**Product**
A small piezo-driven linear positioning stage for one axis.

**Who needs it and why**
Photonics packaging lines and microscopy labs move lenses, fibres and samples under objectives where there is little height to spare. They stack two stages crosswise for two axes, and want the position to stay put when power is removed.

**Targets**
- Travel: at least 25 mm, between hard stops
- Load: 8 N, level, on the upper of two stacked stages
- Speed: 50 mm/s within 0.1 s under that load
- Steps of 0.1 µm, without backlash
- Power off: hold against 2 N along the travel
- Less than 0.5 W given off while holding position

**Limits**
- Body at mid travel: 55 × 60 mm at most, and 15 mm high
- Mass: 130 g at most, since one stage carries another
- Clean-room air, 15 to 30 °C; outside wiped with isopropyl alcohol

**Must fit**
- Host plate: four M2 threads on a 30 mm square, screwed from above
- Load holders: M2 on 25 and 30 mm squares, M1.6 on 16 and 20 mm squares, all about one centre
- A second stage, bolted straight on, turned by 90°
- Our controller: up to 50 V rms for the drive, 5 V for sensing, through one eight-core screened cable, 2.5 mm across. The cable must stand a 10 N tug.

**Business**
- 300 a year
- Build cost: €700, parts and labour
- Tooling: €5,000 for the whole product
- Maker: a precision instrument shop. One fitter builds each stage, in half a day at most.

# The design

**What the lower stage really carries**

The lower of two stacked stages sets the load. At the mass limit, the upper stage adds 1.3 N to its 8 N load, so I design for 10 N. The upper table can put that load 15 mm to one side, while the lower table stands 15 mm along its own travel.

The moving mass is about 1 kg. Reaching 50 mm/s in 0.1 s takes 1 kg × 0.5 m/s² = 0.5 N. I want a 1 N push, to leave something for rolling drag and cables.

**Fifteen millimetres of height**

A motor under the guide would add its 4 mm holder to a 13.5 mm stack, and miss the limit. The motor therefore lies beside the guide, level with the rollers.

A full-width table could hide it, but the wiring needs 2.2 mm above the 9.7 mm high base. With 0.3 mm of clearance and a 3.5 mm table, that comes to 15.7 mm. So the moving table is 36 mm wide, and a fixed 12.7 mm cover closes the rest. The cover ends 0.7 mm below the load pads, so a crosswise upper stage passes over it.

**A guide that leaves the motor its push**

A plain slide is cheap, but at a friction coefficient of 0.15 it would drag with about 0.15 × 10 N = 1.5 N, more than the push I plan for. Crossed rollers roll freely and carry load from every side in one low section.

Two rows of ten rollers, 1.5 mm in diameter, run between a 7.5 mm wide rail and a 20 mm wide carriage. To be safe I add the worst shares on one roller, though they don't all peak together: vertically 1 N from weight, 1.4 N from pitch and 3.7 N from roll, and about 2.3 N sideways from the motor's preload. Through a 45° contact that is 8.4 / 0.707 = 12 N. Between its relief and its edge, a vee flank touches about 0.7 mm of a roller's length, so the contact pressure is about 900 MPa, which is moderate for hardened steel. Rail and carriage are hardened 440C, which needs no coating on the ground grooves.

Four separate rails with an adjusting gib would allow later adjustment, but add ground pieces and fitting time. I cut the vees straight into one rail and one carriage, and take up play with rollers graded by diameter. The price is that wear can't be adjusted out.

**Long travel from a tiny movement**

A piezo stack stretches by about a thousandth of its length, so it can't make 25 mm directly. A stick-slip drive that makes 0.5 µm steps at 10 kHz reaches only 5 mm/s. A plate ringing near 200 kHz needs just 0.25 µm of advance per cycle for 50 mm/s.

I buy an 18 × 8 × 3 mm PZT plate rated at 42 V rms. An alumina tip on its long edge rubs an alumina strip on the carriage. Two drive electrodes give the two directions. There is no screw or gear to add backlash, and the pressed tip is also the brake.

**Soft toward the strip, stiff along it**

Two springs of 1.61 N/mm, squeezed by 3 mm, press with 9.7 N. At a coefficient of 0.25 the tip holds 2.4 N.

Screws bearing directly on the holder would turn every micron of strip error into a change of force. Instead the plate sits in a cradle on two leaves, 0.15 mm thick and 4 mm high, with free lengths of 7.6 and 10.8 mm. By Ebt³/L³ they give 2.2 + 0.8 = 3 N/mm toward the strip. With the springs that makes 6.2 N/mm, so the tip may wear by (9.7 − 8) / 6.2 = 0.27 mm before the hold falls to 2 N. Along the travel the leaves are loaded endwise, where they are stiff.

If a knock drives the cradle back, the set screws behind the springs stop it after about 0.55 mm. The shorter leaf then sees 3Etδ/L² = 307 MPa. That would yield 6061, so the holder is 7075.

Three PEEK pads take preload and thrust. A rubber pad, squeezed from 1 to 0.85 mm, keeps the plate against the end pad. Bonding the plate all round would damp it.

**Ends of travel**

A cap screw in the rail runs in a closed slot in the carriage, which gives 31 mm between stops for 30 mm of working travel. The cages go half as far as the table and reach 22.85 mm from the carriage's middle. Its legs end at 24.4 mm, which leaves 1.55 mm for creep. Small stop plates there catch a cage that creeps further.

The friction strip is 34 mm long. At a hard stop, 1.2 mm of it remains beyond the edge of the tip.

**Reading position and bringing in the cable**

An optical head reads a 20 µm tape scale on the carriage's other side, so it measures the moving part itself. Its leads cross under the rail in a duct to the junction board under the cover. Steps of 0.1 µm need 200 divisions per scale period.

The cable passes a silicone grommet, which the cover squeezes by 0.5 mm, to keep a tug off the solder joints.

**Holes for loads and for stacking**

The table has the four requested squares of holes, two crosses, and three holes on the middle line. Ten holes beside the carriage are blind, so a load screw can't reach the motor or read head. The base uses the same 30 mm square. M2 × 8 screws pass through 5.8 mm of base and enter the next table by 2.2 mm, inside its 2.5 mm threads. With the table run out, the screws at the opposite end are open from above.

**Making three hundred**

Base, table and cover are milled from 6061 and anodised. A die-cast base would save cutting time, but its die would take more than the €5,000 for tooling. A steel base of about 11 cm³ would add over 50 g and break the mass limit.

Rail and carriage are milled and tapped soft, then hardened and ground. Their vees run out at the ends and have relieved roots for the wheel. Cages and stop plates are laser-cut, so they need no press tools; the cages' slanting pockets are then milled, and their lips staked over the rollers. The holder is milled and drilled while stiff, and wire erosion frees the leaves last. The grommet needs only a small two-plate mould. The tip is pressed, fired and ground.

Piezo plate, read head, scale, rollers, thermal pad and screws are bought.

**Fitting order**

The read head goes in first. The guide is built on the bench with strip and scale, clocked true on the base and screwed from below. The motor is bonded as a unit and lowered in clear of the strip. It is slid up until the tip touches, then clamped. Only then do springs and set screws go in through the wall and load it. Board, cable, table and cover follow.

**Check against the brief**

- **Travel:** met, 30 mm working and 31 mm between stops, for 25 mm asked.
- **Load:** met; 8 N plus a 1.1 N upper stage is within the 10 N design load, at which the worst roller sees about 900 MPa. Static ratings of roller bearings allow 4,000 MPa.
- **Size and mass:** met, 49 × 52 × 13.5 mm and 115 g, within 55 × 60 × 15 mm and 130 g.
- **Speed, push, 0.1 µm steps and freedom from backlash:** to be tested.
- **Holding force:** to be tested. The sum gives 2.4 N, but grease that lowers the coefficient below 0.21 takes it under 2 N.
- **Heat at rest:** met, 0.2 W from the encoder and none from the motor, under the 0.5 W limit.
- **Mounting and stacking:** met; base and table share the 30 mm M2 square, and the table has the other three.
- **Controller:** met, 42 V rms of the 50 V available and 5 V, over 3 + 5 = 8 cores.
- **Cable tug:** to be tested.
- **Environment:** the outer faces, anodised or bare aluminium and stainless steel, suit the wiping; running at 15 and 30 °C is to be tested. What the rubbing tip, the grease and the silicone grommet give off into clean-room air isn't shown, and must be measured.
- **Build cost, tooling and fitting time:** not costed; quotes and a timed first build must be set against €700, €5,000 and half a day. Milled and laser-cut pieces, the one-piece holder and the missing gib serve them.

Some weak spots stay open. The guide's ends and the base's side window are open, and grease must stay off the strip; shields have to be added. Continuous running at 3 W may warm the plate by an estimated 30 K; if measurement confirms it, the controller must limit the running time. Load screws must stay under 2.5 mm deep, which has to be marked on the table. On end, the brake can't hold the full load, but the brief asks for that load only on a level stage.

design.py (build123d, millimetres) builds the pieces and their assembly, and ends with product, the parts list, where each made piece names the folder of its shop programs. Its other words: bodies: what moves as one, the first standing still; joins: how the copies of a body hold; joints: a tree, each at 0 in the pose drawn; after: joints that move first; holds_by: the pair that keeps a setting, or hand, or load; stops: copies that meet at the end of a range; couples: gears, screws, belts and cables; order: each copy with the way it comes from, and how far; show: about six seconds of the product at work; stands: false if it is held, hung or bolted down; mounted: what a wall, door or bench holds; set: formed after fitting; along: threaded on before the wire is fixed; planet: wheels on a carrier; carries: the load of its use; yearly: how many are made in a year; spec: the ratings, loads, sizes and flows of such a product; harnesses: wires and cables with their ends, holds and runs, cut to length.

FILE: design.py
"""Piezo motor linear stage. The table runs along y on crossed rollers; x = 0 is the middle of the guide."""
from math import degrees, radians, tan

from build123d import *


LENGTH = 52
TRAVEL = 30
STROKE = TRAVEL + 1  # from stop to stop
CORNER_R = 1
EDGE = 0.2  # broken edges
GAP = 0.3  # between the table and what stands still
SIDES = (-1, 1)

# Screws, ISO metric coarse
M3, M2, M1_6 = 3, 2, 1.6
PITCH = {M3: 0.5, M2: 0.4, M1_6: 0.35}
CORE = {M3: 2.5, M2: 1.6, M1_6: 1.25}
CLEAR = {M2: 2.2, M1_6: 1.8}
CAP_HEAD_D, CAP_HEAD_H, CAP_KEY = 3.8, 2, 1.5  # ISO 4762 M2
PAN_HEAD_D, PAN_HEAD_H, PAN_CROSS = 4, 1.6, (2, 0.5)  # ISO 7045 M2
SET_SCREW_L, SET_POINT_D, SET_KEY, SET_KEY_DEPTH = 3, 2, 1.5, 1.2  # ISO 4026 M3
SUNK_HEAD_D, SUNK_HEAD_H, SUNK_KEY, SUNK_KEY_DEPTH = 4, 1.2, 1.3, 0.8  # DIN 7991 M2
SINK_D = 4.7
SUNK = (SINK_D - M2) / 2 - SUNK_HEAD_H  # a countersunk head lies so far under the face
SHORT_SCREW, LONG_SCREW = 6, 8
END_SCREW_L, END_HEAD_D, END_HEAD_H, END_SLOT_W, END_SLOT_DEPTH = 3, 3, 1.1, 0.4, 0.45  # ISO 1207 M1.6

# Guide
FLOOR_Z, RACE_Z, ROOF_Z, GUIDE_TOP = 3, 5.5, 7.3, 11
RAIL_W, RAIL_H = 7.5, 4
RAIL_SCREWS = [(0, y) for y in (-22, -12, 12, 22)]
RAIL_HOLES = sorted(RAIL_SCREWS + [(0, 0)])  # the middle one takes the stop screw
CARRIAGE_W, CARRIAGE_H = 20, 7.5
CARRIAGE_Z = GUIDE_TOP - CARRIAGE_H
RACE_GAP = 0.7
RACE_X = (RAIL_W + RACE_GAP) / 2
THROAT_W = RAIL_W + 2 * RACE_GAP
RECESS_W, RECESS_DEPTH = 17.6, 1.6  # takes the end screws' heads
RECESS_R = 0.6
LEG_END = LENGTH / 2 - RECESS_DEPTH
END_SCREW_X = 7
END_THREAD, END_DRILLED = 3.5, 4.6
ROLLER_D, ROLLER_L, ROLLER_PITCH, ROLLERS = 1.5, 1.4, 3, 10  # a row, chosen by grade until no play is left
ROLLER_ROW = [((n - (ROLLERS - 1) / 2) * ROLLER_PITCH, 45 * (-1) ** n) for n in range(ROLLERS)]  # place and lean
ROLLER_PLACES = [Location((side * RACE_X, y, RACE_Z), (0, lean, 0)) for side in SIDES for y, lean in ROLLER_ROW]
VEE = ROLLER_D / 2**0.5  # from a roller's middle to the root of a 90 degree vee
RELIEF_W, RELIEF_DEPTH = 0.4, 1.2  # slit at the root, its depth from the roller's middle
LEAD_IN_L, LEAD_IN_ANGLE = 1, 5  # every vee opens out at both ends, so that tight rollers roll in
CAGE_L, CAGE_H, CAGE_T, CAGE_R = 30.2, 3.3, 0.46, 0.3
CAGE_POCKET_D, CAGE_POCKET_L, CAGE_MOUTH_D = 1.6, 1.5, 1.2  # a roller is captive between its pocket's floor and a staked lip
# A plate under each end screw catches a creeping cage; the recess's roof and wall keep it from turning
CAGE_STOP_X, CAGE_STOP_H, CAGE_STOP_T, CAGE_STOP_R = (-3, 1.75), 3.5, 0.3, 0.7  # about its screw
STOP_SCREW_L, STOP_ACCESS_D = 3, 4.2
STOP_RELIEF_D, STOP_RELIEF_DEPTH = 2.6, 0.8  # clears the fillet and the thread's run-out under the head
STOP_SLOT_W, STOP_SLOT_TOP, STOP_SLOT_R = 4.4, 9.8, 0.8  # the stop screw's head runs in a closed slot

# Table
TABLE_W, TABLE_Z, TABLE_H, TABLE_EDGE = 36, 10, 3.3, 0.3
TABLE_SEAT_W = CARRIAGE_W + 0.1
PAD_H, PAD_MARGIN, PAD_R, PAD_MOUTH_R = 0.2, 0.8, 1, 2.5
PAD_WAIST, PAD_FLARE, PAD_GROOVE = 4, 1.2, 2
MID_PAD_L, TAPER_PAD_FROM = 5, 6.2
HEIGHT = TABLE_Z + TABLE_H + PAD_H


def corners(across, along):
    return [(i * across / 2, j * along / 2) for i, j in ((-1, -1), (1, -1), (1, 1), (-1, 1))]


def cross(reach):
    return [(0, -reach), (reach, 0), (0, reach), (-reach, 0)]


TABLE_SCREWS = corners(15, 25)
TABLE_THREAD, TABLE_DRILLED = 4.5, 5.8  # in the carriage
MOUNT_SQUARE = 30
MOUNT_HOLES = corners(MOUNT_SQUARE, MOUNT_SQUARE)
TABLE_HOLES = {M1_6: corners(16, 16) + corners(20, 20) + cross(10),
               M2: corners(25, 25) + MOUNT_HOLES + cross(15) + [(0, -20), (0, 0), (0, 20)]}  # the load's screws go less than 2.5 deep
# Beside the carriage the holes are blind, so that no screw reaches the motor, the read head or the base
BLIND_HOLES = [(x, y) for x, y in TABLE_HOLES[M2] if abs(x) > CARRIAGE_W / 2]
BLIND_THREAD, BLIND_DRILLED = 2.5, 3.1
THROUGH_HOLES = {thread: [at for at in places if at not in BLIND_HOLES] for thread, places in TABLE_HOLES.items()}

# Base and cover
BASE_W, BASE_H = 49, TABLE_Z - GAP
LEFT = -TABLE_W / 2
RIGHT = LEFT + BASE_W
WALL = 1
CHANNEL_X = (-10.5, 12)
WINDOW_Y = (-6.5, 11.7)
WINDOW_HOLE = (-12.5, 9)
MOUNT_BORE_D, MOUNT_SEAT_Z = 4.2, 5.8  # M2 cap screws on the table's own square, so two stages stack
COVER_W, COVER_H, COVER_INNER_R = BASE_W - TABLE_W - GAP, 3.1, 0.5
COVER_DEPTH, COVER_POCKET_L = 2.2, 39
COVER_RELIEF_D, COVER_RELIEF_DEPTH = 3.4, 0.4  # over the board's screws
COVER_X = RIGHT - COVER_W / 2
COVER_SCREW_Y = 22.3
COVER_THREAD, COVER_DRILLED = 5.6, 7
POCKET_R = 1.8
ROOM_X, ROOM_L, ROOM_R = (RIGHT - COVER_W, RIGHT - WALL), 41, 1.3  # the compartment
BOSS_X, BOSS_L = RIGHT - M3, 9.4  # the wall is thick at the preload screws
MOTOR_BAY_L = 24
NOTCH_X, NOTCH_W, NOTCH_Z = 27, 3, 6.1
NOTCH_DEPTH = 2

# The screened cable passes the cover screw at a slant. Its grommet is tight on it, and the cover squeezes that into a closed seat
CABLE_D, CABLE_SLANT, CABLE_WAY_W = 2.5, 14, 2.7
GROMMET_W, GROMMET_L, GROMMET_H, GROMMET_BORE = 3.4, 4.6, 5.2, 2.3
GROMMET_AT, GROMMET_Z, GROMMET_SEAT_W = (27.9, -23.1), 5, 3.3
GROMMET_PLACE = Location((*GROMMET_AT, GROMMET_Z), (0, 0, -CABLE_SLANT))
CABLE_HEIGHT = (NOTCH_Z + BASE_H) / 2 - GROMMET_Z

# Motor: a plate that rings in its own plane, its tip in the plane of the rollers. Electrode A or B sets the direction.
# The springs press the tip on the carriage's degreased strip with 9.7 N, so it drives, and holds without power, by about 2.4 N of friction:
# over three times the weight of the bare slide on end. The rated load is for a level stage.
STRIP = (1, TRAVEL + 4, 3.6)
TIP_H, TIP_FOOT, TIP_NOSE = 1.5, 3, 0.6
PLATE_W, PLATE_L, PLATE_T = 8, 18, 3
TIP_X = CARRIAGE_W / 2 + STRIP[0] + TIP_H
PLATE_X = TIP_X + PLATE_W / 2
# Three hard pads bear preload and thrust; a squeezed rubber pad at the far end keeps the plate against the third
SUPPORT_L, SUPPORT_T, SUPPORT_R = 2, 0.5, 0.3
RUBBER_L, RUBBER_R, RUBBER_T, RUBBER_FITTED = 4, 0.5, 1, 0.85
SEAT_X, SEAT_Y = PLATE_W / 2 + SUPPORT_T, (-PLATE_L / 2 - RUBBER_FITTED, PLATE_L / 2 + SUPPORT_T)
THERMAL_PAD = (7, 14, RACE_Z - PLATE_T / 2 - FLOOR_Z)  # putty, as pressed: it leads the plate's heat to the base and keeps no force
# Holder, from the plate's middle: a cradle on two leaves that stand far apart, 3 N/mm toward the strip and 1200 along the travel
HOLDER_T, HOLDER_R = 4, 0.2
HOLDER_Z = RACE_Z - HOLDER_T / 2
CRADLE_X, CRADLE_L = (-3.5, 7), 23
HOLDER_SLIDE = 0.5  # each way in the foot's slots: it goes in clear of the strip, and is tightened where the tip touches
STEM_END, STEM_L, HEEL_Y = 10.9, 8.6, (6.3, 8.3)
LEAF_X, LEAF_T = (2.9, 12.3), 0.15
ANCHOR_X, ANCHOR_Y = (2.4, 12.8), (19.1, 19.9)  # the bar in which the leaves end
FOOT_X, FOOT_Y = (3.5, 11.7), (12.4, ANCHOR_Y[1])  # between the leaves; it alone touches the floor
FOOT_RECESS_X, FOOT_RECESS_Y, FOOT_RECESS_R, FOOT_SEAT_Z = (3.1, 12.1), (11.7, 17.2), 1.3, 5.2  # takes the screws' heads
HOLDER_SCREWS, HOLDER_SCREW_L = [(PLATE_X + sum(FOOT_X) / 2 + side * 2, 15) for side in SIDES], 5
FOOT_SLOT = M2 + 2 * HOLDER_SLIDE
# The springs go in last, through the wall, and two set screws load them
SPRING_D, SPRING_WIRE, SPRING_COILS, SPRING_FREE, SPRING_FITTED = 2.3, 0.35, 11, 9, 6  # 4.8 N each
SPRING_Y, SPRING_BORE = 2.2, 2.5
SET_SCREW_X = RIGHT - GAP
SPRING_X = SET_SCREW_X - SET_SCREW_L - SPRING_FITTED

# Junction board, from the line of its two screws: it bridges the holder, and its ears lie on the base's end walls
BOARD_X, BOARD_T, BOARD_R = 20.7, 0.8, 1
BOARD_Z = HOLDER_Z + HOLDER_T + GAP
BOARD_W, BOARD_L, EAR_W = 11, 40, 4
BOARD_SCREWS = [(0, side * COVER_SCREW_Y) for side in SIDES]
BOARD_SCREW_L, BOARD_THREAD, BOARD_DRILLED = 4, 4, 5.4
EARS_L = 2 * COVER_SCREW_Y + EAR_W
WELL_CORNER = (4.1, -5)  # the board is cut away where the cable comes in and the read head's leads rise
BOARD_NOTCH_X, BOARD_NOTCH_Y = 1.8, (5, 10.8)  # the motor's leads rise through it
# The drive electrodes part across the plate's middle; the common's tab wraps round the back edge between them
SOLDER_SPOTS = [(0, -3), (1.5, 0), (0, 3)]  # from the plate's middle, in the order of its leads
MOTOR_LEADS = {"DRIVE_A": "red", "COMMON": "black", "DRIVE_B": "white"}
ENCODER_LEADS = {"ENC_A": "yellow", "ENC_B": "blue", "INDEX": "green", "+5V": "orange", "GND": "grey"}

# Encoder, behind the window, with its index at mid travel; its leads cross under the rail in a duct and rise beside the holder
SCALE = (0.2, TRAVEL + 4, 4)
HEAD, HEAD_AT = (4, 12, 6), (-12.8, -5.6)
HEAD_SCREWS, HEAD_THREAD = [(0, -4), (0, 4)], 4
# Pan heads in wide holes let the rail be clocked true, and the head be set to its gap, before they are tightened
UNDER_SCREWS = RAIL_SCREWS + [(HEAD_AT[0], HEAD_AT[1] + y) for _, y in HEAD_SCREWS]
UNDER_SCREW_L, UNDER_HOLE_D, UNDER_BORE_D, UNDER_SEAT_Z = 4, 2.4, 4.4, 1.8
HEAD_OUTLET_D, HEAD_OUTLET_H = 2.2, 1.7
HEAD_BAY_CORNER = (-16.2, -12)
DUCT_W, DUCT_Z, DUCT_END = 2.6, 1, (26, -11)

ON_FLOOR = (Align.CENTER, Align.CENTER, Align.MIN)
HANGING = (Align.CENTER, Align.CENTER, Align.MAX)


def span(size):
    return -size / 2, size / 2


def patch(xs, ys, radius=0):
    """A rectangle between two x and two y."""
    with BuildSketch() as sketch:
        with Locations((sum(xs) / 2, sum(ys) / 2)):
            Rectangle(abs(xs[1] - xs[0]), abs(ys[1] - ys[0]))
        if radius:
            fillet(sketch.vertices(), radius)
    return sketch.face()


def cable_way(length, width):
    """A slot along the cable, about the grommet's middle."""
    with BuildSketch() as sketch:
        with Locations(GROMMET_AT):
            SlotOverall(length, width, rotation=90 - CABLE_SLANT)
    return sketch.face()


def duct(width):
    with BuildSketch() as sketch:
        SlotCenterPoint((Vector(HEAD_AT) + Vector(DUCT_END)) / 2, DUCT_END, width)
    return sketch.face()


def raceways(z):
    """The section of both roller tracks, with the reliefs at their roots."""
    with BuildSketch() as sketch:
        with Locations((-RACE_X, z), (RACE_X, z)):
            Rectangle(ROLLER_D, ROLLER_D, rotation=45)
            Rectangle(2 * RELIEF_DEPTH, RELIEF_W)
    return sketch.sketch


def lead_ins(z, end):
    """The four flared mouths of the roller tracks."""
    size = ROLLER_D + 2 * LEAD_IN_L * tan(radians(LEAD_IN_ANGLE))
    with BuildPart() as mouths:
        for side in SIDES:
            with BuildSketch(Plane((0, side * end, z), (1, 0, 0), (0, -side, 0))), GridLocations(2 * RACE_X, 0, 2, 1):
                Rectangle(size, size, rotation=45)
            extrude(amount=2 * LEAD_IN_L, taper=LEAD_IN_ANGLE)
    return mouths.part


def pads():
    """The five lands on which the load sits, lapped bright after anodising."""
    end = LENGTH / 2 - PAD_MARGIN
    with BuildSketch() as groove:
        with BuildLine():
            inner, outer = [ThreePointArc((x + PAD_FLARE, -end), (x, 0), (x + PAD_FLARE, end))
                            for x in (PAD_WAIST / 2, PAD_WAIST / 2 + PAD_GROOVE)]
            add([inner, outer])
            Line(inner @ 0, outer @ 0)
            Line(inner @ 1, outer @ 1)
        make_face()
    with BuildSketch() as sketch:
        Rectangle(TABLE_W - 2 * PAD_MARGIN, 2 * end)
        with PolarLocations(0, 2):
            add(groove.sketch, mode=Mode.SUBTRACT)
            add(patch(span(PAD_WAIST + PAD_GROOVE), (MID_PAD_L / 2, TAPER_PAD_FROM)), mode=Mode.SUBTRACT)
        mouths = sketch.vertices().group_by(lambda v: round(abs(v.X), 1))[-2]
        fillet(sketch.vertices() - mouths, PAD_R)
        fillet([sketch.vertices().sort_by_distance(v)[0] for v in mouths], PAD_MOUTH_R)
    return sketch.sketch


BASE_OUTLINE = patch((LEFT, RIGHT), span(LENGTH), CORNER_R)
TABLE_OUTLINE = patch(span(TABLE_W), span(LENGTH), CORNER_R)
ROOM = patch(ROOM_X, span(ROOM_L), ROOM_R)
END_BAYS = [patch(ROOM_X, (side * BOSS_L / 2, side * ROOM_L / 2), ROOM_R) for side in SIDES]
EAR_SEATS = patch((ROOM_X[0], BOARD_X + EAR_W / 2 + EDGE), span(EARS_L + 2 * GAP), ROOM_R)
HEAD_BAY = patch((HEAD_BAY_CORNER[0], -RACE_X), (HEAD_BAY_CORNER[1], 0), POCKET_R)
MOTOR_BAY = patch((RACE_X, BOSS_X), span(MOTOR_BAY_L), POCKET_R)
NOTCH = patch([NOTCH_X + x for x in span(NOTCH_W)], (-LENGTH / 2 - NOTCH_W, NOTCH_DEPTH - LENGTH / 2), ROOM_R)
CABLE_WAY, GROMMET_SEAT = cable_way(2 * GROMMET_L, CABLE_WAY_W), cable_way(GROMMET_L, GROMMET_SEAT_W)
COVER_POCKET = patch(span(COVER_W - 2 * WALL), span(COVER_POCKET_L), POCKET_R)
FOOT_RECESS = patch(FOOT_RECESS_X, FOOT_RECESS_Y, FOOT_RECESS_R)
SOLE = patch(FOOT_X, FOOT_Y, HOLDER_R)


def make_base():
    with BuildPart() as base:
        extrude(BASE_OUTLINE, BASE_H)
        chamfer(base.edges().group_by(Axis.Z)[-1], EDGE)
        with BuildSketch(Plane.XY.offset(FLOOR_Z)):
            add([patch(CHANNEL_X, span(LENGTH)), patch((LEFT, 0), WINDOW_Y), HEAD_BAY, MOTOR_BAY, *END_BAYS])
        extrude(amount=BASE_H, mode=Mode.SUBTRACT)
        for floor, outlines in ((BOARD_Z, [ROOM, EAR_SEATS]), (NOTCH_Z, [NOTCH, CABLE_WAY]), (GROMMET_Z, GROMMET_SEAT), (DUCT_Z, duct(DUCT_W))):
            with BuildSketch(Plane.XY.offset(floor)):
                add(outlines)
            extrude(amount=BASE_H, mode=Mode.SUBTRACT)
        with Locations((0, 0, BASE_H)):
            with Locations(MOUNT_HOLES):
                CounterBoreHole(CLEAR[M2] / 2, MOUNT_BORE_D / 2, BASE_H - MOUNT_SEAT_Z)
            with Locations([(COVER_X, side * COVER_SCREW_Y) for side in SIDES]):
                CounterBoreHole(CORE[M2] / 2, M2 / 2, COVER_THREAD, COVER_DRILLED)
            with Locations(WINDOW_HOLE, *HOLDER_SCREWS):
                Hole(M2 / 2)
        with Locations((BOARD_X, 0, BOARD_Z)), Locations(BOARD_SCREWS):
            CounterBoreHole(CORE[M1_6] / 2, M1_6 / 2, BOARD_THREAD, BOARD_DRILLED)
        with BuildSketch(Plane.YZ.offset(BOSS_X)), Locations([(side * SPRING_Y, RACE_Z) for side in SIDES]):
            Circle(M3 / 2)
        extrude(amount=RIGHT - BOSS_X, mode=Mode.SUBTRACT)
        with Locations([Location(at, (180, 0, 0)) for at in UNDER_SCREWS]):
            CounterBoreHole(UNDER_HOLE_D / 2, UNDER_BORE_D / 2, UNDER_SEAT_Z)
    return base.part


def make_table():
    with BuildPart() as table:
        extrude(TABLE_OUTLINE, TABLE_H)
        chamfer(table.edges().group_by(Axis.Z)[-1], TABLE_EDGE)
        with BuildSketch(Plane.XY.offset(TABLE_H)):
            add(pads())
        extrude(amount=PAD_H)
        Box(TABLE_SEAT_W, LENGTH, GUIDE_TOP - TABLE_Z, align=ON_FLOOR, mode=Mode.SUBTRACT)
        with Locations((0, 0, TABLE_H + PAD_H)):
            for thread, places in THROUGH_HOLES.items():
                with Locations(places):
                    Hole(thread / 2)
            with Locations(BLIND_HOLES):
                CounterBoreHole(CORE[M2] / 2, M2 / 2, BLIND_THREAD, BLIND_DRILLED)
            with Locations(TABLE_SCREWS):
                CounterSinkHole(CLEAR[M2] / 2, SINK_D / 2, counter_sink_angle=90)
    return table.part


def cover_outline():
    with BuildSketch() as sketch:
        Rectangle(COVER_W, LENGTH)
        fillet(sketch.vertices().group_by(Axis.X)[-1], CORNER_R)
        fillet(sketch.vertices().group_by(Axis.X)[0], COVER_INNER_R)
    return sketch.face()


def make_cover():
    with BuildPart() as cover:
        extrude(cover_outline(), COVER_H)
        chamfer(cover.edges().group_by(Axis.Z)[-1], EDGE)
        extrude(COVER_POCKET, COVER_DEPTH, mode=Mode.SUBTRACT)  # room for the sockets and leads
        with Locations((BOARD_X - COVER_X, 0)), Locations(BOARD_SCREWS):
            Cylinder(COVER_RELIEF_D / 2, COVER_RELIEF_DEPTH, align=ON_FLOOR, mode=Mode.SUBTRACT)
        with Locations([(0, side * COVER_SCREW_Y, COVER_H) for side in SIDES]):
            CounterSinkHole(CLEAR[M2] / 2, SINK_D / 2, counter_sink_angle=90)
    return cover.part


def make_rail():
    with BuildPart() as rail:
        Box(RAIL_W, LENGTH, RAIL_H, align=ON_FLOOR)
        chamfer(rail.edges().group_by(Axis.Z)[-1], EDGE)
        with BuildSketch(Plane.XZ):
            add(raceways(RACE_Z - FLOOR_Z))
        extrude(amount=LENGTH / 2, both=True, mode=Mode.SUBTRACT)
        add(lead_ins(RACE_Z - FLOOR_Z, LENGTH / 2), mode=Mode.SUBTRACT)
        with Locations(RAIL_HOLES):
            Hole(M2 / 2)
        with Locations((0, 0, RAIL_H)):
            Hole(STOP_RELIEF_D / 2, STOP_RELIEF_DEPTH)
    return rail.part


def stop_slot():
    with BuildSketch() as sketch:
        SlotOverall(STROKE + CAP_HEAD_D, STOP_SLOT_W, rotation=90)
    return sketch.face()


def stop_seat():
    """The recess as seen from the end; it is square at its floor, where the cage stops lie."""
    return patch(span(RECESS_W), (-CAGE_STOP_R - EDGE, ROOF_Z - CARRIAGE_Z), CAGE_STOP_R)


def make_carriage():
    roof, race = ROOF_Z - CARRIAGE_Z, RACE_Z - CARRIAGE_Z
    with BuildPart() as carriage:
        with BuildSketch() as plan:
            Rectangle(CARRIAGE_W, LENGTH)
            chamfer(plan.vertices(), EDGE)
        extrude(amount=CARRIAGE_H)
        with BuildSketch(Plane.XZ):
            add(patch(span(THROAT_W), (0, roof)))
            add(raceways(race))
        extrude(amount=LENGTH / 2, both=True, mode=Mode.SUBTRACT)
        with BuildSketch(Plane.XZ.offset(LEG_END), Plane.XZ.offset(-LENGTH / 2)):
            add(stop_seat())
        extrude(amount=RECESS_DEPTH, mode=Mode.SUBTRACT)
        with BuildSketch(), PolarLocations(0, 2):
            add(patch(span(RECESS_W), (LEG_END, LENGTH), RECESS_R))
        extrude(amount=roof, mode=Mode.SUBTRACT)
        add(lead_ins(race, LEG_END), mode=Mode.SUBTRACT)
        extrude(stop_slot(), STOP_SLOT_TOP - CARRIAGE_Z, mode=Mode.SUBTRACT)
        fillet(carriage.edges(Select.LAST).group_by(Axis.Z)[-1], STOP_SLOT_R)
        Hole(STOP_ACCESS_D / 2)
        with Locations((0, 0, CARRIAGE_H)), Locations(TABLE_SCREWS):
            CounterBoreHole(CORE[M2] / 2, M2 / 2, TABLE_THREAD, TABLE_DRILLED)
        with Locations([Location((i * END_SCREW_X, j * LEG_END, race), (-90 * j, 0, 0)) for i in SIDES for j in SIDES]):
            Cylinder(M1_6 / 2, END_THREAD, align=HANGING, mode=Mode.SUBTRACT)
            Cylinder(CORE[M1_6] / 2, END_DRILLED, align=HANGING, mode=Mode.SUBTRACT)
    return carriage.part


def cage_strip():
    with BuildPart() as strip:
        with BuildSketch():
            RectangleRounded(CAGE_L, CAGE_H, CAGE_R)
        extrude(amount=CAGE_T / 2, both=True)
    return strip.part


def make_cage(mouth=CAGE_MOUTH_D):
    with BuildPart() as cage:
        add(cage_strip())
        with Locations([Location((x, 0, 0), (-lean, 0, 0)) for x, lean in ROLLER_ROW]):
            Cylinder(CAGE_POCKET_D / 2, CAGE_POCKET_L, mode=Mode.SUBTRACT)
            Cylinder(mouth / 2, CAGE_H, align=ON_FLOOR, mode=Mode.SUBTRACT)
    return cage.part


def make_cage_stop():
    with BuildPart() as stop:
        extrude(patch(CAGE_STOP_X, span(CAGE_STOP_H), CAGE_STOP_R), CAGE_STOP_T / 2, both=True)
        Hole(CLEAR[M1_6] / 2)
    return stop.part


def holder_profile():
    with BuildSketch() as sketch:
        add(patch(CRADLE_X, span(CRADLE_L)))
        add(patch((CRADLE_X[0], SEAT_X), SEAT_Y), mode=Mode.SUBTRACT)
        add([patch((CRADLE_X[1], STEM_END), (-STEM_L / 2, HEEL_Y[1])), patch((STEM_END, ANCHOR_X[1]), HEEL_Y)])
        for x, root in zip(LEAF_X, (CRADLE_L / 2, HEEL_Y[1])):
            add(patch((x - LEAF_T / 2, x + LEAF_T / 2), (root, ANCHOR_Y[0])))
        add([patch(ANCHOR_X, ANCHOR_Y), patch(FOOT_X, FOOT_Y)])
    return sketch.face()


def make_holder():
    with BuildPart() as holder:
        with BuildSketch() as plan:
            add(holder_profile())
            fillet(plan.vertices(), HOLDER_R)
        extrude(amount=HOLDER_T)
        extrude(SOLE, FLOOR_Z - HOLDER_Z)
        with BuildSketch(Plane.XY.offset(FOOT_SEAT_Z - HOLDER_Z)):
            add(FOOT_RECESS)
        extrude(amount=HOLDER_T, mode=Mode.SUBTRACT)
        with BuildSketch(), Locations((-PLATE_X, 0)), Locations(HOLDER_SCREWS):
            SlotOverall(FOOT_SLOT, CLEAR[M2])
        extrude(amount=HOLDER_T, both=True, mode=Mode.SUBTRACT)
        with BuildSketch(Plane.YZ.offset(SPRING_X - PLATE_X)):
            with Locations([(side * SPRING_Y, HOLDER_T / 2) for side in SIDES]):
                Circle(SPRING_BORE / 2)
        extrude(amount=SPRING_FITTED, mode=Mode.SUBTRACT)
    return holder.part


def make_support_pad():
    with BuildPart() as pad:
        with BuildSketch():
            RectangleRounded(SUPPORT_L, PLATE_T, SUPPORT_R)
        extrude(amount=SUPPORT_T)
    return pad.part


def make_rubber_pad():
    """As cut, before it is squeezed."""
    with BuildPart() as pad:
        with BuildSketch():
            RectangleRounded(RUBBER_L, PLATE_T, RUBBER_R)
        extrude(amount=RUBBER_T)
    return pad.part


def make_thermal_pad():
    with BuildPart() as pad:
        Box(*THERMAL_PAD, align=ON_FLOOR)
    return pad.part


def make_grommet():
    """As moulded, before the cover squeezes it."""
    with BuildPart() as grommet:
        with BuildSketch():
            SlotOverall(GROMMET_L, GROMMET_W, rotation=90)
        extrude(amount=GROMMET_H)
        with BuildSketch(Plane.XZ), Locations((0, CABLE_HEIGHT)):
            Circle(GROMMET_BORE / 2)
        extrude(amount=GROMMET_L, both=True, mode=Mode.SUBTRACT)
    return grommet.part


def make_tip():
    with BuildPart() as tip:
        with BuildSketch():
            Polygon((0, -TIP_FOOT / 2), (0, TIP_FOOT / 2), (-TIP_H, TIP_NOSE / 2), (-TIP_H, -TIP_NOSE / 2), align=None)
        extrude(amount=PLATE_T / 2, both=True)
    return tip.part


def make_strip():
    with BuildPart() as strip:
        Box(*STRIP)
    return strip.part


def make_spring():
    """The room that its coils take as fitted."""
    with BuildPart() as spring:
        Cylinder(SPRING_D / 2, SPRING_FITTED, align=ON_FLOOR)
        Hole(SPRING_D / 2 - SPRING_WIRE)
    return spring.part


def board_outline():
    with BuildSketch() as sketch:
        Rectangle(EAR_W, EARS_L)
        add(patch((-EAR_W / 2, BOARD_W - EAR_W / 2), span(BOARD_L)))
        add([patch((WELL_CORNER[0], BOARD_W), (-BOARD_L, WELL_CORNER[1])), patch((-EAR_W, BOARD_NOTCH_X), BOARD_NOTCH_Y)], mode=Mode.SUBTRACT)
        fillet(sketch.vertices(), BOARD_R)
    return sketch.face()


def make_board():
    with BuildPart() as board:
        extrude(board_outline(), BOARD_T)
        with Locations(BOARD_SCREWS):
            Hole(CLEAR[M1_6] / 2)
    return board.part


def make_piezo():
    with BuildPart() as plate:
        Box(PLATE_W, PLATE_L, PLATE_T)
    return plate.part


def make_scale():
    with BuildPart() as tape:
        Box(*SCALE)
    return tape.part


def make_read_head():
    with BuildPart() as head:
        Box(*HEAD, align=ON_FLOOR)
        chamfer(head.edges().filter_by(Axis.Z), 2 * EDGE)
        Cylinder(HEAD_OUTLET_D / 2, HEAD_OUTLET_H, align=HANGING)
        with Locations(HEAD_SCREWS):
            Cylinder(M2 / 2, HEAD_THREAD, align=ON_FLOOR, mode=Mode.SUBTRACT)
    return head.part


def make_roller():
    with BuildPart() as roller:
        Cylinder(ROLLER_D / 2, ROLLER_L)
    return roller.part


def make_sunk_screw(length):
    with BuildPart() as screw:
        Cylinder(SUNK_HEAD_D / 2, SUNK_HEAD_H, align=HANGING)
        chamfer(screw.edges().group_by(Axis.Z)[0], (SUNK_HEAD_D - M2) / 2)
        Cylinder(M2 / 2, length, align=HANGING)
        chamfer(screw.edges().group_by(Axis.Z)[0], EDGE)
        with BuildSketch():
            RegularPolygon(SUNK_KEY / 2, 6, major_radius=False)
        extrude(amount=-SUNK_KEY_DEPTH, mode=Mode.SUBTRACT)
    return screw.part


def make_cheese_screw(length):
    with BuildPart() as screw:
        Cylinder(END_HEAD_D / 2, END_HEAD_H, align=ON_FLOOR)
        fillet(screw.edges().group_by(Axis.Z)[-1], EDGE)
        with Locations((0, 0, END_HEAD_H)):
            Box(END_SLOT_W, END_HEAD_D, END_SLOT_DEPTH, align=HANGING, mode=Mode.SUBTRACT)
        Cylinder(M1_6 / 2, length, align=HANGING)
    return screw.part


def make_cap_screw(length):
    with BuildPart() as screw:
        Cylinder(CAP_HEAD_D / 2, CAP_HEAD_H, align=ON_FLOOR)
        Cylinder(M2 / 2, length, align=HANGING)
        with BuildSketch(Plane.XY.offset(CAP_HEAD_H)):
            RegularPolygon(CAP_KEY / 2, 6, major_radius=False)
        extrude(amount=-CAP_HEAD_H / 2, mode=Mode.SUBTRACT)
    return screw.part


def make_pan_screw():
    with BuildPart() as screw:
        Cylinder(PAN_HEAD_D / 2, PAN_HEAD_H, align=ON_FLOOR)
        fillet(screw.edges().group_by(Axis.Z)[-1], PAN_HEAD_H / 2)
        with Locations((0, 0, PAN_HEAD_H)), PolarLocations(0, 2, angular_range=180):
            Box(*PAN_CROSS, PAN_HEAD_H / 2, align=HANGING, mode=Mode.SUBTRACT)
        Cylinder(M2 / 2, UNDER_SCREW_L, align=HANGING)
    return screw.part


def make_set_screw():
    with BuildPart() as screw:
        Cylinder(M3 / 2, SET_SCREW_L, align=HANGING)
        chamfer(screw.edges().group_by(Axis.Z)[0], (M3 - SET_POINT_D) / 2)
        with BuildSketch():
            RegularPolygon(SET_KEY / 2, 6, major_radius=False)
        extrude(amount=-SET_KEY_DEPTH, mode=Mode.SUBTRACT)
    return screw.part


if __name__ == "__main__":
    short_screw, long_screw, pan_screw = make_sunk_screw(SHORT_SCREW), make_sunk_screw(LONG_SCREW), make_pan_screw()
    end_screw, board_screw = make_cheese_screw(END_SCREW_L), make_cheese_screw(BOARD_SCREW_L)
    roller, cage, cage_stop, support, spring = make_roller(), make_cage(), make_cage_stop(), make_support_pad(), make_spring()
    assembly = Compound(children=[
        Location((0, 0, 0)) * make_base(),  # Base-1
        Location((0, 0, TABLE_Z)) * make_table(),  # Table-1
        Location((COVER_X, 0, BASE_H)) * make_cover(),  # Cover-1
        Location((0, 0, FLOOR_Z)) * make_rail(),  # Rail-1
        Location((0, 0, CARRIAGE_Z)) * make_carriage(),  # Carriage-1
        *[Location((side * RACE_X, 0, RACE_Z), (90, 90, 0)) * cage for side in SIDES],  # Cage
        *[place * roller for place in ROLLER_PLACES],  # Roller
        *[Location((i * END_SCREW_X, j * (LEG_END + CAGE_STOP_T / 2), RACE_Z), (90, 90 - 90 * i, 0)) * cage_stop for i in SIDES for j in SIDES],  # Cage stop
        *[Location((i * END_SCREW_X, j * (LEG_END + CAGE_STOP_T), RACE_Z), (-90 * j, 0, 0)) * end_screw for i in SIDES for j in SIDES],  # End screw
        Location((0, 0, FLOOR_Z + RAIL_H)) * make_cap_screw(STOP_SCREW_L),  # Stop screw-1
        *[Location((x, y, UNDER_SEAT_Z), (180, 0, 0)) * pan_screw for x, y in UNDER_SCREWS],  # Base screw
        *[Location((x, y, HEIGHT - SUNK)) * short_screw for x, y in TABLE_SCREWS],  # Table screw
        *[Location((COVER_X, side * COVER_SCREW_Y, BASE_H + COVER_H - SUNK)) * long_screw for side in SIDES],  # Cover screw
        Location(((CARRIAGE_W + STRIP[0]) / 2, 0, RACE_Z)) * make_strip(),  # Friction strip-1
        Location((TIP_X, 0, RACE_Z)) * make_tip(),  # Friction tip-1
        Location((PLATE_X, 0, RACE_Z)) * make_piezo(),  # Piezo plate-1
        Location((PLATE_X, 0, HOLDER_Z)) * make_holder(),  # Motor holder-1
        *[Location((PLATE_X + SEAT_X, side * PLATE_L / 4, RACE_Z), (90, -90, 0)) * support for side in SIDES],  # Support pad
        Location((PLATE_X, SEAT_Y[1], RACE_Z), (90, 0, 0)) * support,  # Support pad-3
        Location((PLATE_X, SEAT_Y[0], RACE_Z), (-90, 0, 0)) * make_rubber_pad(),  # Rubber pad-1
        Location((PLATE_X, 0, FLOOR_Z)) * make_thermal_pad(),  # Thermal pad-1
        *[Location((x, y, FOOT_SEAT_Z)) * make_cap_screw(HOLDER_SCREW_L) for x, y in HOLDER_SCREWS],  # Holder screw
        *[Location((SPRING_X, side * SPRING_Y, RACE_Z), (0, 90, 0)) * spring for side in SIDES],  # Preload spring
        *[Location((SET_SCREW_X, side * SPRING_Y, RACE_Z), (0, 90, 0)) * make_set_screw() for side in SIDES],  # Preload screw
        Location((BOARD_X, 0, BOARD_Z)) * make_board(),  # Junction board-1
        *[Location((BOARD_X, y, BOARD_Z + BOARD_T)) * board_screw for _, y in BOARD_SCREWS],  # Board screw
        GROMMET_PLACE * make_grommet(),  # Cable grommet-1
        Location((-(CARRIAGE_W + SCALE[0]) / 2, HEAD_AT[1], FLOOR_Z + HEAD[2] / 2)) * make_scale(),  # Scale-1
        Location((*HEAD_AT, FLOOR_Z)) * make_read_head(),  # Read head-1
    ])


def copies(name, last, first=1):
    return [f"{name}-{n}" for n in range(first, last + 1)]


def screw(name, thread, length, head=0):
    return {"bought": name, "material": "stainless steel 304", "finish": "stainless steel",
            "threads": [{"male": True, "d": thread, "pitch": PITCH[thread], "from": [0, 0, -head], "to": [0, 0, -length]}]}


def sunk_screw(length):
    return screw(f"countersunk hex socket screw M2 x {length}, DIN 7991, stainless", M2, length, SUNK_HEAD_H)


def put(names, way, travel=15):
    return {"put": names, "from": way, "travel": travel}


def controller_cable():
    """The motor's three cores lie in a foil screen of their own, inside the outer screen; all are soldered to the board.
    The cable ends at the notch here, but runs on 1.5 m to the driver's D-sub plug"""
    clamp, way = GROMMET_PLACE.position + Vector(0, 0, CABLE_HEIGHT), GROMMET_PLACE.y_axis.direction
    reach = round((clamp.Y + LENGTH / 2) / way.Y, 1)
    cores = [(net, f"{pads}.{pin}", colour, amps) for pads, leads, amps in (("encoder", ENCODER_LEADS, 0.04), ("motor", MOTOR_LEADS, 0.2))
             for pin, (net, colour) in enumerate({"SCREEN": "brown", **leads}.items(), 1)]
    return {"name": "Controller cable", "after": "Cable grommet-1",
            "ends": {"driver": {"by": "open", "at": clamp - way * reach, "out": way},
                     "strip": {"by": "strip", "at": [28.45, -18.7, clamp.Z], "along": ALONG},
                     "encoder": {"board": "Junction board-1", "ref": "J1", "out": [1, 0, 0]},
                     "motor": {"board": "Junction board-1", "ref": "J4", "out": [0, -1, 0.3]}},
            "holds": {"grommet": {"by": "Cable grommet-1", "at": clamp, "along": way}},
            "runs": [["driver", reach, "grommet", 4.45, "strip"], ["strip", 7.5, "encoder"],
                     {"via": ["strip", 28.5, [28.7, -7, 10], [28.5, 2.5, 10], "motor"], "cover": "twisted"}],
            "cables": [{"kind": "8xAWG34 double screened cable", "d": CABLE_D, "from": "driver", "to": "strip",
                        "cores": [[net, str(n), str(n), colour, amps] for n, (net, _, colour, amps) in enumerate(cores, 1)]}],
            "wires": [[net, f"strip.{n}", pad, f"AWG34 PTFE {colour}", amps] for n, (net, pad, colour, amps) in enumerate(cores, 1)]}


UP, DOWN, ALONG = [0, 0, 1], [0, 0, -1], [0, 1, 0]
ROWS = {"left cage": ["Cage-1", *copies("Roller", ROLLERS)], "right cage": ["Cage-2", *copies("Roller", 2 * ROLLERS, ROLLERS + 1)]}
ROLLING = dict(zip(copies("Roller", 2 * ROLLERS), ROLLER_PLACES))
DUCT_WAY = (Vector(DUCT_END) - Vector(HEAD_AT)).normalized()
DUCT_START = Vector(*HEAD_AT, (DUCT_Z + FLOOR_Z) / 2)
ON_PLATE = Vector(PLATE_X, 0, RACE_Z + PLATE_T / 2 + 0.5)

product = {
    "name": "Piezo motor linear stage",
    "yearly": 300,
    "pieces": {
        "Base": {"folder": "base", "material": "aluminium 6061-T6", "finish": "black anodised aluminium"},
        # The table is black all over but for its five lapped pads
        "Table": {"folder": "table", "material": "aluminium 6061-T6", "finish": "aluminium", "inside": "black anodised aluminium"},
        "Cover": {"folder": "cover", "material": "aluminium 6061-T6", "finish": "black anodised aluminium"},
        "Rail": {"folder": "rail", "material": "stainless steel 440C", "finish": "stainless steel"},
        "Carriage": {"folder": "carriage", "material": "stainless steel 440C", "finish": "stainless steel"},
        "Cage": {"folder": "cage", "material": "brass C260", "finish": "brass", "set": True},
        "Cage stop": {"folder": "cage_stop", "material": "stainless spring steel 301", "finish": "stainless steel"},
        "Motor holder": {"folder": "motor_holder", "material": "aluminium 7075-T6", "finish": "aluminium"},
        "Rubber pad": {"folder": "rubber_pad", "material": "rubber FKM", "finish": "black rubber"},
        "Support pad": {"folder": "support_pad", "material": "PEEK", "finish": "beige plastic"},
        "Cable grommet": {"folder": "cable_grommet", "material": "silicone", "finish": "black rubber"},
        "Friction tip": {"folder": "friction_tip", "material": "ceramic Al2O3", "finish": "white ceramic"},
        "Friction strip": {"folder": "friction_strip", "material": "ceramic Al2O3", "finish": "white ceramic"},
        "Preload spring": {"folder": "preload_spring", "material": "stainless steel 304", "finish": "stainless steel"},
        "Junction board": {"folder": "junction_board", "material": "FR4", "finish": "green plastic"},
        "Piezo plate": {"bought": "ultrasonic piezo motor plate 18 x 8 x 3, two drive electrodes, wrap-round common, 42 V 3 W",
                        "material": "ceramic PZT", "finish": "silver", "grams": 3.3},
        "Thermal pad": {"bought": "thermal putty pad 14 x 7 x 1.25, silicone-free, insulating, adhesive on one side, 3 W/mK",
                        "finish": "grey rubber", "grams": 0.3},
        "Read head": {"bought": "miniature optical encoder read head with leads, quadrature and index, 5 V 0.2 W", "finish": "black plastic", "grams": 1,
                      "threads": [{"male": False, "d": M2, "pitch": PITCH[M2], "from": [x, y, 0], "to": [x, y, HEAD_THREAD]} for x, y in HEAD_SCREWS]},
        "Scale": {"bought": "self-adhesive reflective tape scale 34 x 4, 20 micron pitch, index mark",
                  "material": "stainless steel 304", "finish": "gold", "grams": 0.2},
        "Roller": {"bought": "ground bearing roller 1.5 x 1.4, graded to 1 micron", "material": "stainless steel 440C", "finish": "chrome", "grams": 0.02},
        "End screw": screw(f"slotted cheese head screw M1.6 x {END_SCREW_L}, ISO 1207, stainless", M1_6, END_SCREW_L),
        "Board screw": screw(f"slotted cheese head screw M1.6 x {BOARD_SCREW_L}, ISO 1207, stainless", M1_6, BOARD_SCREW_L),
        "Base screw": {"bought": f"ISO7045 M2x{UNDER_SCREW_L}", "finish": "stainless steel"},
        "Table screw": sunk_screw(SHORT_SCREW),
        "Cover screw": sunk_screw(LONG_SCREW),
        "Stop screw": {"bought": f"ISO4762 M2x{STOP_SCREW_L} 12.9", "finish": "blackened steel"},
        "Holder screw": {"bought": f"ISO4762 M2x{HOLDER_SCREW_L}", "finish": "stainless steel"},
        "Preload screw": {"bought": f"ISO4026 M3x{SET_SCREW_L}", "finish": "stainless steel"},
    },
    "bodies": {
        "frame": ["Base-1"],
        "table": ["Carriage-1", "Table-1", "Friction strip-1", "Scale-1", *copies("Table screw", 4), *copies("End screw", 4), *copies("Cage stop", 4)],
        **{row: names[:1] for row, names in ROWS.items()},
        **{name.lower(): [name] for name in ROLLING},
    },
    # Every screw is also set with low-strength thread locker, which is not listed as a join
    "joins": [["Friction strip-1", "Carriage-1", "glue"], ["Scale-1", "Carriage-1", "glue"], ["Friction tip-1", "Piezo plate-1", "glue"],
              ["Thermal pad-1", "Base-1", "glue"],
              *[[pad, other, "glue"] for pad in [*copies("Support pad", 3), "Rubber pad-1"] for other in ("Piezo plate-1", "Motor holder-1")]],
    "joints": [
        {"name": "travel", "type": "slide", "on": "frame", "moves": "table", "at": [0, 0, RACE_Z], "axis": ALONG, "range": span(STROKE),
         "holds_by": ["Friction tip-1", "Friction strip-1"]},
        *[{"name": row, "type": "slide", "on": "frame", "moves": row, "at": [side * RACE_X, 0, RACE_Z], "axis": ALONG, "range": span(STROKE / 2)}
          for side, row in zip(SIDES, ROWS)],
        *[{"name": name.lower(), "type": "hinge", "on": row, "moves": name.lower(), "at": ROLLING[name].position, "axis": ROLLING[name].z_axis.direction}
          for row, names in ROWS.items() for name in names[1:]],
    ],
    "couples": [  # each roller rolls on both rail and carriage, so its cage goes half as far as the table
        *[{"follows": row, "drive": "travel", "ratio": 0.5, "between": [names[1], "Rail-1"], "friction": True, "planet": True}
          for row, names in ROWS.items()],
        *[{"follows": name.lower(), "drive": "travel", "ratio": side * degrees(1 / ROLLER_D), "between": [name, "Carriage-1"],
           "friction": True, "planet": True} for side, names in zip(SIDES, ROWS.values()) for name in names[1:]],
    ],
    "stops": [{"joint": "travel", "at": end, "between": ["Carriage-1", "Stop screw-1"]} for end in span(STROKE)],
    "order": [
        {"put": ["Base-1"]},
        put(["Read head-1"], UP),
        put(copies("Base screw", 6, 5), DOWN),
        # The rollers are staked into their cages, which start out over the rail's end and roll to its middle as the carriage goes on
        *[{"group": row, "steps": [{"put": names[:1]}, put(names[1::2], [1, 0, 1], 5), put(names[2::2], [1, 0, -1], 5)]}
          for row, names in ROWS.items()],
        {"group": "guide", "steps": [
            {"put": ["Rail-1"]},
            *[put(["@" + row], [side, 0, 0]) for side, row in zip(SIDES, ROWS)],
            put(["Carriage-1"], ALONG, 60),
            put(["Stop screw-1"], UP),
            *[put([f"{name}-{n}", f"{name}-{n + 2}"], [0, side, 0]) for n, side in enumerate(SIDES, 1) for name in ("Cage stop", "End screw")],
            put(["Friction strip-1"], [1, 0, 0]),
            put(["Scale-1"], [-1, 0, 0])]},
        put(["@guide"], UP),
        put(copies("Base screw", 4), DOWN),
        {"group": "motor", "steps": [  # bonded on a flat jig that sets the plate's height
            {"put": ["Motor holder-1"]},
            put(copies("Support pad", 3), UP),
            {"put": ["Piezo plate-1"], "path": [[0, -GAP, 0], [-15, 0, 0]]},
            put(["Rubber pad-1"], UP),  # dry; its glue is wicked in afterwards
            put(["Friction tip-1"], [-1, 0, 0])]},
        put(["Thermal pad-1"], UP),
        {"put": ["@motor"], "path": [[HOLDER_SLIDE, 0, 0], [0, 0, 15]]},
        *[put([name], UP) for name in copies("Holder screw", 2)],
        put(copies("Preload spring", 2), [1, 0, 0]),
        put(copies("Preload screw", 2), [1, 0, 0]),
        put(["Junction board-1"], UP),
        put(copies("Board screw", 2), UP),
        put(["Cable grommet-1"], UP),
        put(["Table-1"], UP),
        put(copies("Table screw", 4), UP),
        put(["Cover-1"], UP),
        put(copies("Cover screw", 2), UP),
    ],
    "harnesses": [
        {"name": "Motor leads", "after": "Board screw-1",
         "ends": {"plate": {"on": "Piezo plate-1", "by": "solder", "at": ON_PLATE, "out": [0, 1, 0.3],
                            "pins": {str(n): ON_PLATE + Vector(spot) for n, spot in enumerate(SOLDER_SPOTS, 1)}},
                  "plug": {"board": "Junction board-1", "ref": "J2"}},
         "runs": [["plate", 13, [BOARD_X - EAR_W / 2, BOARD_NOTCH_Y[0] + BOARD_R, BOARD_Z + BOARD_T], "plug"]],
         "wires": [[net, f"plate.{n + 1}", f"plug.{len(MOTOR_LEADS) - n}", f"AWG32 PTFE {colour}", 0.2]
                   for n, (net, colour) in enumerate(MOTOR_LEADS.items())]},
        {"name": "Encoder leads", "after": "Base screw-5",
         "ends": {"head": {"on": "Read head-1", "by": "lead", "at": DUCT_START + DUCT_WAY * HEAD_OUTLET_D / 2, "out": DUCT_WAY, "pitch": 0.45},
                  "plug": {"board": "Junction board-1", "ref": "J3", "after": "Board screw-1"}},
         "holds": {f"t{n}": {"by": "tape", "on": "Base-1", "at": DUCT_START + DUCT_WAY * far, "along": DUCT_WAY}
                   for n, far in enumerate((8, 22, 35), 1)},  # taped down under the carriage's legs and the holder
         "runs": [["head", 7, "t1", 14, "t2", 13, "t3", 19, [*DUCT_END, RACE_Z], "plug"]],
         "wires": [[net, f"head.{n}", f"plug.{n}", f"AWG32 PTFE {colour}", 0.04] for n, (net, colour) in enumerate(ENCODER_LEADS.items(), 1)]},
        controller_cable(),
    ],
    "show": [{"move": {"travel": -TRAVEL / 2}, "seconds": 1.5}, {"move": {"travel": TRAVEL / 2}, "seconds": 2.5},
             *[{"move": {"travel": TRAVEL * n / 6}, "seconds": 0.7} for n in (2, 1, 0)]],
    "carries": [{"on": ["Table-1"], "newtons": 10}],
    "stands": False,
    "mounted": ["Base-1"],
    # The motor's volts, and its watts while it runs: the plate sheds 0.1 W/K to the base, so steady running warms it by 30 K
    "spec": {"size": [BASE_W, LENGTH, HEIGHT], "grams": 115, "volts": 42, "watts": 3, "range_c": [10, 40],
             "mates": [["Table-1", f"holes {MOUNT_SQUARE}"], ["Base-1", f"holes {MOUNT_SQUARE}"]],
             # The motor has no shaft: its tip pushes the strip along in strokes of under a micron
             "work": [{"drive": "travel", "by": "motor", "out": "travel", "travel": TRAVEL, "newtons": 1, "rated": 2}]},
}
